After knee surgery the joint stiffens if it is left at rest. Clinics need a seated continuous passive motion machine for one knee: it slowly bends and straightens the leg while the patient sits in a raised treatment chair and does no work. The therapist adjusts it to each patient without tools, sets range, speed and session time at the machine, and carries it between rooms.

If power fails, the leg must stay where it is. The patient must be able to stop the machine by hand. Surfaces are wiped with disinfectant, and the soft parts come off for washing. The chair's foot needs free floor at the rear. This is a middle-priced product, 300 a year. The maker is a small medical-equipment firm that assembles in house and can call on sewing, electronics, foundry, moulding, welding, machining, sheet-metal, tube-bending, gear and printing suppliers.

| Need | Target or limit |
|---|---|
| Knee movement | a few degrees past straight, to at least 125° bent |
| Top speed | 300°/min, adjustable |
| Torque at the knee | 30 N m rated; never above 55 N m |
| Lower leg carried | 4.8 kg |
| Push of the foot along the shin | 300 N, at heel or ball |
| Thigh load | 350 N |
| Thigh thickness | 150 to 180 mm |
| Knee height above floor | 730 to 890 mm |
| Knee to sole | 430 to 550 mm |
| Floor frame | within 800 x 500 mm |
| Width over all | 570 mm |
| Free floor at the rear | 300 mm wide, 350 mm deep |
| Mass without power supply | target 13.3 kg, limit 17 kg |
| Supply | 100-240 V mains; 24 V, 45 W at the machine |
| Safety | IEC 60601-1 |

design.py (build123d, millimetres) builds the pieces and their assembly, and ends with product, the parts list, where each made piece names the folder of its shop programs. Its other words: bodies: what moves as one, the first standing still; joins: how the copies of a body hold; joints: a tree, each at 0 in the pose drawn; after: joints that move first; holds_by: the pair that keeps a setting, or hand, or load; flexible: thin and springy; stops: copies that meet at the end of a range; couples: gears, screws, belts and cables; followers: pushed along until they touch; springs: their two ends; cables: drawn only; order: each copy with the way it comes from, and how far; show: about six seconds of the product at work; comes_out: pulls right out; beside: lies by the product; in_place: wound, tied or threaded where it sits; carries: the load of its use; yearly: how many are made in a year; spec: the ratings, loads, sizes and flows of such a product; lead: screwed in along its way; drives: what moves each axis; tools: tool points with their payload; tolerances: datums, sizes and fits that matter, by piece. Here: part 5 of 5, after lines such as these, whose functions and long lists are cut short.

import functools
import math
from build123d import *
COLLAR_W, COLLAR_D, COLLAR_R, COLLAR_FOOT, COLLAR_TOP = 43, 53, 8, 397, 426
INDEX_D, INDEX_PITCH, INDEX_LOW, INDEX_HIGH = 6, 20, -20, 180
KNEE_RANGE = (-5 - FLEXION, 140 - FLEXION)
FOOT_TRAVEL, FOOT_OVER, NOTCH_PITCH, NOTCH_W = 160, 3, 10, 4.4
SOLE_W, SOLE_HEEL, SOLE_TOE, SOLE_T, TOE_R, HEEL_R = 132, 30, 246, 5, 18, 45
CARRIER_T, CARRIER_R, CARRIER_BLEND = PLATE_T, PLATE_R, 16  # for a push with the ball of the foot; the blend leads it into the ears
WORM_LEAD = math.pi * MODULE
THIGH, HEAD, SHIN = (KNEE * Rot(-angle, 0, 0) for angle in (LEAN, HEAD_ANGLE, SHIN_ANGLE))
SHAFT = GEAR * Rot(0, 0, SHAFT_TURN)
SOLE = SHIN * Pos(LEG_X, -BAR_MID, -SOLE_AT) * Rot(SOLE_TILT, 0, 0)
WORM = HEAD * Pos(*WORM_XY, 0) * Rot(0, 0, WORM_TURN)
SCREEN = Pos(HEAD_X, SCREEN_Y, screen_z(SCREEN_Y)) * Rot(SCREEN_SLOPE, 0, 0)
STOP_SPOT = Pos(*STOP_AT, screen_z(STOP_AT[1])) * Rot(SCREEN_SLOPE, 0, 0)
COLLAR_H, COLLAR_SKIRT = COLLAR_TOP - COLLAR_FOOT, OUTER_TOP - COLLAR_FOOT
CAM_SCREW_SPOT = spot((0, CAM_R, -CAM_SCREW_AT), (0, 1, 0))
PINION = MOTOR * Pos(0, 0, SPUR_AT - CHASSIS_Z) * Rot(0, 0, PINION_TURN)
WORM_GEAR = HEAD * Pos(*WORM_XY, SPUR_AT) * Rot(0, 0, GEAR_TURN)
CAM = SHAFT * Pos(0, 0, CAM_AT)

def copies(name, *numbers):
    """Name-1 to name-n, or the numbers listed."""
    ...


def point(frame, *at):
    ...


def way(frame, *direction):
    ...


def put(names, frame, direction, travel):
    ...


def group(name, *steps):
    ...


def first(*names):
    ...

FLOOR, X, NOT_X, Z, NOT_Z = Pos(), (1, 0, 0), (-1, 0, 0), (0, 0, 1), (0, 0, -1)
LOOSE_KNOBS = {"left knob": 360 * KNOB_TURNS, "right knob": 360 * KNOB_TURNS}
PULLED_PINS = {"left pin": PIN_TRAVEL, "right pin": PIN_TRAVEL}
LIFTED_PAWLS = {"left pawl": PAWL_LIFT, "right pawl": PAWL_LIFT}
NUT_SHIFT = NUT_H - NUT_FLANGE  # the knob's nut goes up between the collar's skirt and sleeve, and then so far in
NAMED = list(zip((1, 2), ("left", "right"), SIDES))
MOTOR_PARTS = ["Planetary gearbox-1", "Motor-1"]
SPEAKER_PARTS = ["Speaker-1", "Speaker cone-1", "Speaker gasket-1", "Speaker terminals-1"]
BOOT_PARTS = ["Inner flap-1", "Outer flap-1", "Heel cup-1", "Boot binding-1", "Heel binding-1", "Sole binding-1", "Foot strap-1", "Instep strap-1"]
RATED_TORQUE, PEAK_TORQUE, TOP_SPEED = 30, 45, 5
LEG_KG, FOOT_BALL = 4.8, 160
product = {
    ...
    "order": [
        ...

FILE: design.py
        *[step for k, side, s in NAMED for step in (
            put(copies("Sleeve nut", 2 * k - 1, 2 * k), FLOOR, (-s, 0, 0), 50), put(copies("Post screw", 2 * k - 1, 2 * k), FLOOR, (s, 0, 0), 20),
            group(f"{side} post", first(f"Inner post-{k}"), put(f"Guide shoe-{2 * k}", THIGH, NOT_Z, 130), put(f"Guide shoe-{2 * k - 1}", THIGH, NOT_Z, 30),
                  put(copies("Shoe pin", 2 * k - 1, 2 * k), FLOOR, X, 40), put(f"Collar-{k}", THIGH, Z, 300),
                  {"put": [f"Knob nut-{k}"], "path": [[s * NUT_SHIFT, 0, 0], [COLLAR_H * v for v in way(THIGH, *NOT_Z)], [s * COLLAR_W, 0, 0]]},
                  put(copies("Rivet nut", *range(4 * k - 3, 4 * k + 1)), FLOOR, (s, 0, 0), 20)),
            put(f"@{side} post", THIGH, Z, 330),
            put(copies("Collar screw", 2 * k - 1, 2 * k), FLOOR, (-s, 0, 0), 20),
            put([f"{side.capitalize()} {part}-1" for part in ("knob sleeve", "post knob")], FLOOR, (s, 0, 0), 30),
            put(f"Carry handle-{k}", FLOOR, (s, 0, 0), 50), put(copies("Handle screw, thread lock", 2 * k - 1, 2 * k), FLOOR, (s, 0, 0), 50))],
        group("output",
              first("Thigh link-1"),
              put("Shaft seal-1", FLOOR, X, 30),
              put(["Output bearing outer ring-1", "Output bearing inner ring-1"], FLOOR, NOT_X, 30),
              group("shaft", first("Output shaft-1"), put("Stop pin-1", FLOOR, X, 30)),
              put("@shaft", FLOOR, X, 100),
              put("Output shim-1", FLOOR, NOT_X, 70), put("Wheel key-1", SHAFT, X, 10),
              put("Worm wheel-1", FLOOR, NOT_X, 70), put("Output shim-2", FLOOR, NOT_X, 40),
              put(["Output bearing outer ring-2", "Output bearing inner ring-2"], FLOOR, NOT_X, 40), put("Circlip-1", FLOOR, NOT_X, 30)),
        group("worm",  # each press fit is made in the open, on the inner ring; the outer rings slide into their bores
              first("Worm shaft-1"), put("Worm key-1", WORM, (0, 1, 0), 10), put("Worm-1", HEAD, Z, 80),
              put(["Worm bearing outer ring-2", "Worm bearing inner ring-2"], HEAD, Z, 40)),
        group("bottom shell",
              first("Bottom shell-1"),
              put(["DC socket-1", "DC socket contacts-1"], HEAD, NOT_Z, 40), put("DC socket nut-1", HEAD, Z, 30),
              put(SPEAKER_PARTS, FLOOR, X, 30)),
        group("top shell",
              first("Top shell-1"),
              put(copies("Shell insert", 2), HEAD, NOT_Z, 20),
              put(["Stop button-1", "Stop button plunger-1"], HEAD * STOP_SPOT, Z, 50), put("Stop button nut-1", HEAD * STOP_SPOT, NOT_Z, 40),
              put("Stop button contacts-1", HEAD * STOP_SPOT, NOT_Z, 40),
              group("bezel", first("Bezel-1"), put(["Bezel seal-1", "Glass seal-1"], HEAD * SCREEN, NOT_Z, 15)),
              put("@bezel", HEAD * SCREEN, Z, 20), put("Touch display-1", HEAD * SCREEN, NOT_Z, 30),
              *[step for k in (1, 2) for step in (group(f"clamp {k}", first(f"Screen clamp-{k}"), put(f"Clamp foam-{k}", HEAD * SCREEN, Z, 10)),
                                                  put(f"@clamp {k}", HEAD * SCREEN, NOT_Z, 30))],
              put(copies("Screen screw", 4), HEAD * SCREEN, NOT_Z, 20),
              put("Start key-1", HEAD, NOT_Z, 30), put("Key board-1", HEAD, NOT_Z, 30), put(copies("Key board screw", 2), HEAD, NOT_Z, 20)),

        group("drive head",
              first("Gear case-1"),
              put(["Worm bearing outer ring-1", "Worm bearing inner ring-1"], HEAD, Z, 90),
              put("@output", FLOOR, X, 90),
              put(copies("Lid screw", 3), FLOOR, NOT_X, 20), put("Lug screw-1", FLOOR, X, 30),
              {**put("@worm", HEAD, Z, 80), "lead": WORM_LEAD, "at": point(WORM, 0, 0, 0)},
              group("cam", first("Limit cam-1"), put("Sensor magnet-1", FLOOR, NOT_X, 10), put("Cam insert-1", CAM * CAM_SCREW_SPOT, Z, 15)),
              put("@cam", FLOOR, NOT_X, 30), put("Cam screw, thread lock-1", CAM * CAM_SCREW_SPOT, Z, 70),
              put(copies("Switch carrier", 2), FLOOR, NOT_X, 30), put(copies("Switch carrier screw, thread lock", 4), FLOOR, NOT_X, 20),
              put(copies("Switch spacer", 2), FLOOR, NOT_X, 30),
              *[put([f"Limit switch-{k}", f"Switch lever-{k}", f"Switch terminals-{k}"], FLOOR, NOT_X, 30) for k in (1, 2)],
              put(copies("Switch screw", 4), FLOOR, NOT_X, 20),
              put("Worm shim-1", HEAD, Z, 30), put("Motor plate-1", HEAD, Z, 40), put(copies("Motor plate screw, thread lock", 3), HEAD, Z, 20),
              put([*MOTOR_PARTS, "Gear motor shaft-1"], HEAD, NOT_Z, 40), put(copies("Motor screw, thread lock", 4), HEAD, Z, 20),
              put("Worm drive gear-1", HEAD, Z, 20), put("Gear screw, thread lock-2", WORM_GEAR, X, 70),
              put("Motor pinion-1", HEAD, Z, 20), put("Gear screw, thread lock-1", PINION, X, 30),
              group("socket", first("Drive socket-1"), put("Angle sensor-1", FLOOR, X, 20), put(copies("Sensor screw", 2), FLOOR, X, 20)),
              put("@socket", FLOOR, NOT_X, 60), put(copies("Case screw", 3), FLOOR, NOT_X, 30), put("Saddle screw, thread lock-1", THIGH, NOT_Z, 30),
              put("Chassis plate-1", HEAD, Z, 30), put(copies("Chassis screw", 2), HEAD, Z, 20),
              put(copies("Spacer tube", 2), HEAD, NOT_Z, 30),
              put(copies("Standoff", 4), HEAD, Z, 20), put("Main board-1", HEAD, Z, 30), put(copies("Board screw", 4), HEAD, Z, 20),
              put("@bottom shell", THIGH, NOT_Z, 220), put("Floor screw-1", HEAD, NOT_Z, 40),
              put("@top shell", HEAD, Z, 220), put(copies("Nose screw", 2), HEAD, NOT_Z, 200), put(copies("Shell screw", 3), HEAD, NOT_Z, 70)),
        put("@drive head", THIGH, Z, 70), put(copies("Socket screw, thread lock", 3, 4), FLOOR, NOT_X, 40),
        group("idle side",
              first("Idle socket-1"), put("Thigh bar-1", FLOOR, NOT_X, 20), put(copies("Thigh bar screw", 3), FLOOR, NOT_X, 30),
              group("idle bar", first("Idle shin bar-1"), put("Pivot bush-1", FLOOR, X, 20), put("Foot stop pin-1", FLOOR, NOT_X, 10)),
              put("@idle bar", FLOOR, NOT_X, 30), put("Pivot washer-1", FLOOR, NOT_X, 20), put("Pivot screw, thread lock-1", FLOOR, NOT_X, 50)),
        put("@idle side", THIGH, Z, 70), put(copies("Socket screw, thread lock", 2), FLOOR, X, 40),
        put(copies("Socket set screw, thread lock", 4), THIGH, (0, 1, 0), 15),  # to 2.5 N m, before the side screws are tightened
        put("Drive shin bar-1", FLOOR, X, 30), put(copies("Hub screw, thread lock", 3), FLOOR, X, 30),
        group("cradle", first("Calf cradle-1"), put(copies("Clinch nut", 2), FLOOR, NOT_X, 10), put(copies("Clinch nut", 3, 4), FLOOR, X, 10)),
        put("@cradle", SHIN, (0, -1, 0), 130), put(copies("Cradle screw", 2), FLOOR, X, 20), put(copies("Cradle screw", 3, 4), FLOOR, NOT_X, 20),
        group("carrier", first("Foot carrier-1"), put("Lever stud-1", FLOOR, X, 15), put("Lever stud-2", FLOOR, NOT_X, 15)),
        put("@carrier", SHIN, (0, -1, 0), 100),
        *[step for k, side, s in NAMED for step in (
            put(f"Hub cap-{k}", FLOOR, (-s, 0, 0), 20), put(copies("Cap screw", 2 * k - 1, 2 * k), FLOOR, (-s, 0, 0), 20),
            put(f"Thigh plate-{k}", FLOOR, (-s, 0, 0), 20),
            *[put(copies(name, 2 * k - 1, 2 * k), FLOOR, (-s, 0, 0), 20) for name in ("Thigh plate washer", "Thigh plate screw, thread lock")],
            group(f"{side} slider", first(f"{side.capitalize()} slider-1"), put(copies("Slider insert", *range(4 * k - 3, 4 * k + 1)), FLOOR, (-s, 0, 0), 10),
                  put(f"Spring insert-{k}", SHIN, (0, 1, 0), 10)),
            put(f"@{side} slider", FLOOR, (s, 0, 0), 20), put(copies("Slider screw", *range(4 * k - 3, 4 * k + 1)), FLOOR, (-s, 0, 0), 15),
            group(f"{side} pawl", first(f"Pawl lever-{k}"), put(f"Pawl pin-{k}", FLOOR, (s, 0, 0), 20)),
            put(f"@{side} pawl", FLOOR, (-s, 0, 0), 20), put(f"Lever screw, thread lock-{k}", FLOOR, (-s, 0, 0), 15),
            put(f"Pawl spring-{k}", SHIN, (0, 1, 0), 30), put(f"Spring screw, thread lock-{k}", SHIN, (0, 1, 0), 15),
            put(f"Tip bumper-{k}", FLOOR, (-s, 0, 0), 15), put(f"Bumper screw, thread lock-{k}", FLOOR, (-s, 0, 0), 20))],
        group("boot", first("Sole pad-1"), *[put(name, SOLE, Z, 125) for name in BOOT_PARTS]),
        put("@boot", SOLE, Z, 20),
        put("Calf pad-1", SHIN, Z, 125), group("shin pad", first("Shin pad-1"), put(copies("Pad binding", 2), SHIN, (0, -1, 0), 30)),
        put("@shin pad", SHIN, (0, -1, 0), 50), {"put": ["Calf strap-1"], "in_place": "threaded"},
        *[{"put": [strap], "in_place": "threaded"} for strap in ("Sling strap-1", "Thigh strap-1", "Closing strap-1")],
        put(["Sling pad-1", "Thigh pad-1"], THIGH, (0, 1, 0), 120), put(["Sling cushion-1", "Thigh cushion-1"], THIGH, (0, 1, 0), 120),
        put("DC plug-1", HEAD, NOT_Z, 30), put("Mains adapter-1", FLOOR, Z, 40),
    ],
    "show": [
        {"move": LOOSE_KNOBS, "seconds": 0.3}, {"move": PULLED_PINS, "seconds": 0.2}, {"move": {"lift": 5 * INDEX_PITCH}, "seconds": 0.8},
        {"move": dict.fromkeys(PULLED_PINS, 0), "seconds": 0.2}, {"move": dict.fromkeys(LOOSE_KNOBS, 0), "seconds": 0.3},
        {"move": LIFTED_PAWLS, "seconds": 0.2}, {"move": {"foot": 8 * NOTCH_PITCH}, "seconds": 0.6}, {"move": dict.fromkeys(LIFTED_PAWLS, 0), "seconds": 0.2},
        {"light": True, "seconds": 0.3},
        {"move": {"knee": KNEE_RANGE[0] + 5}, "seconds": 1.5}, {"move": {"knee": KNEE_RANGE[1] - 15}, "seconds": 2}, {"move": {"knee": 0}, "seconds": 1},
    ],
    "spec": {"grams": 13300, "volts": 24, "watts": 45,
             "loads": [{"joint": "knee", "newton_metres": RATED_TORQUE},
                       *[{"on": "Foot carrier-1", "newtons": 300, "way": way(SHIN, *NOT_Z), "at": point(SOLE, 0, -at, CARRIER_T)} for at in (SOLE_HEEL, FOOT_BALL)]]},
}
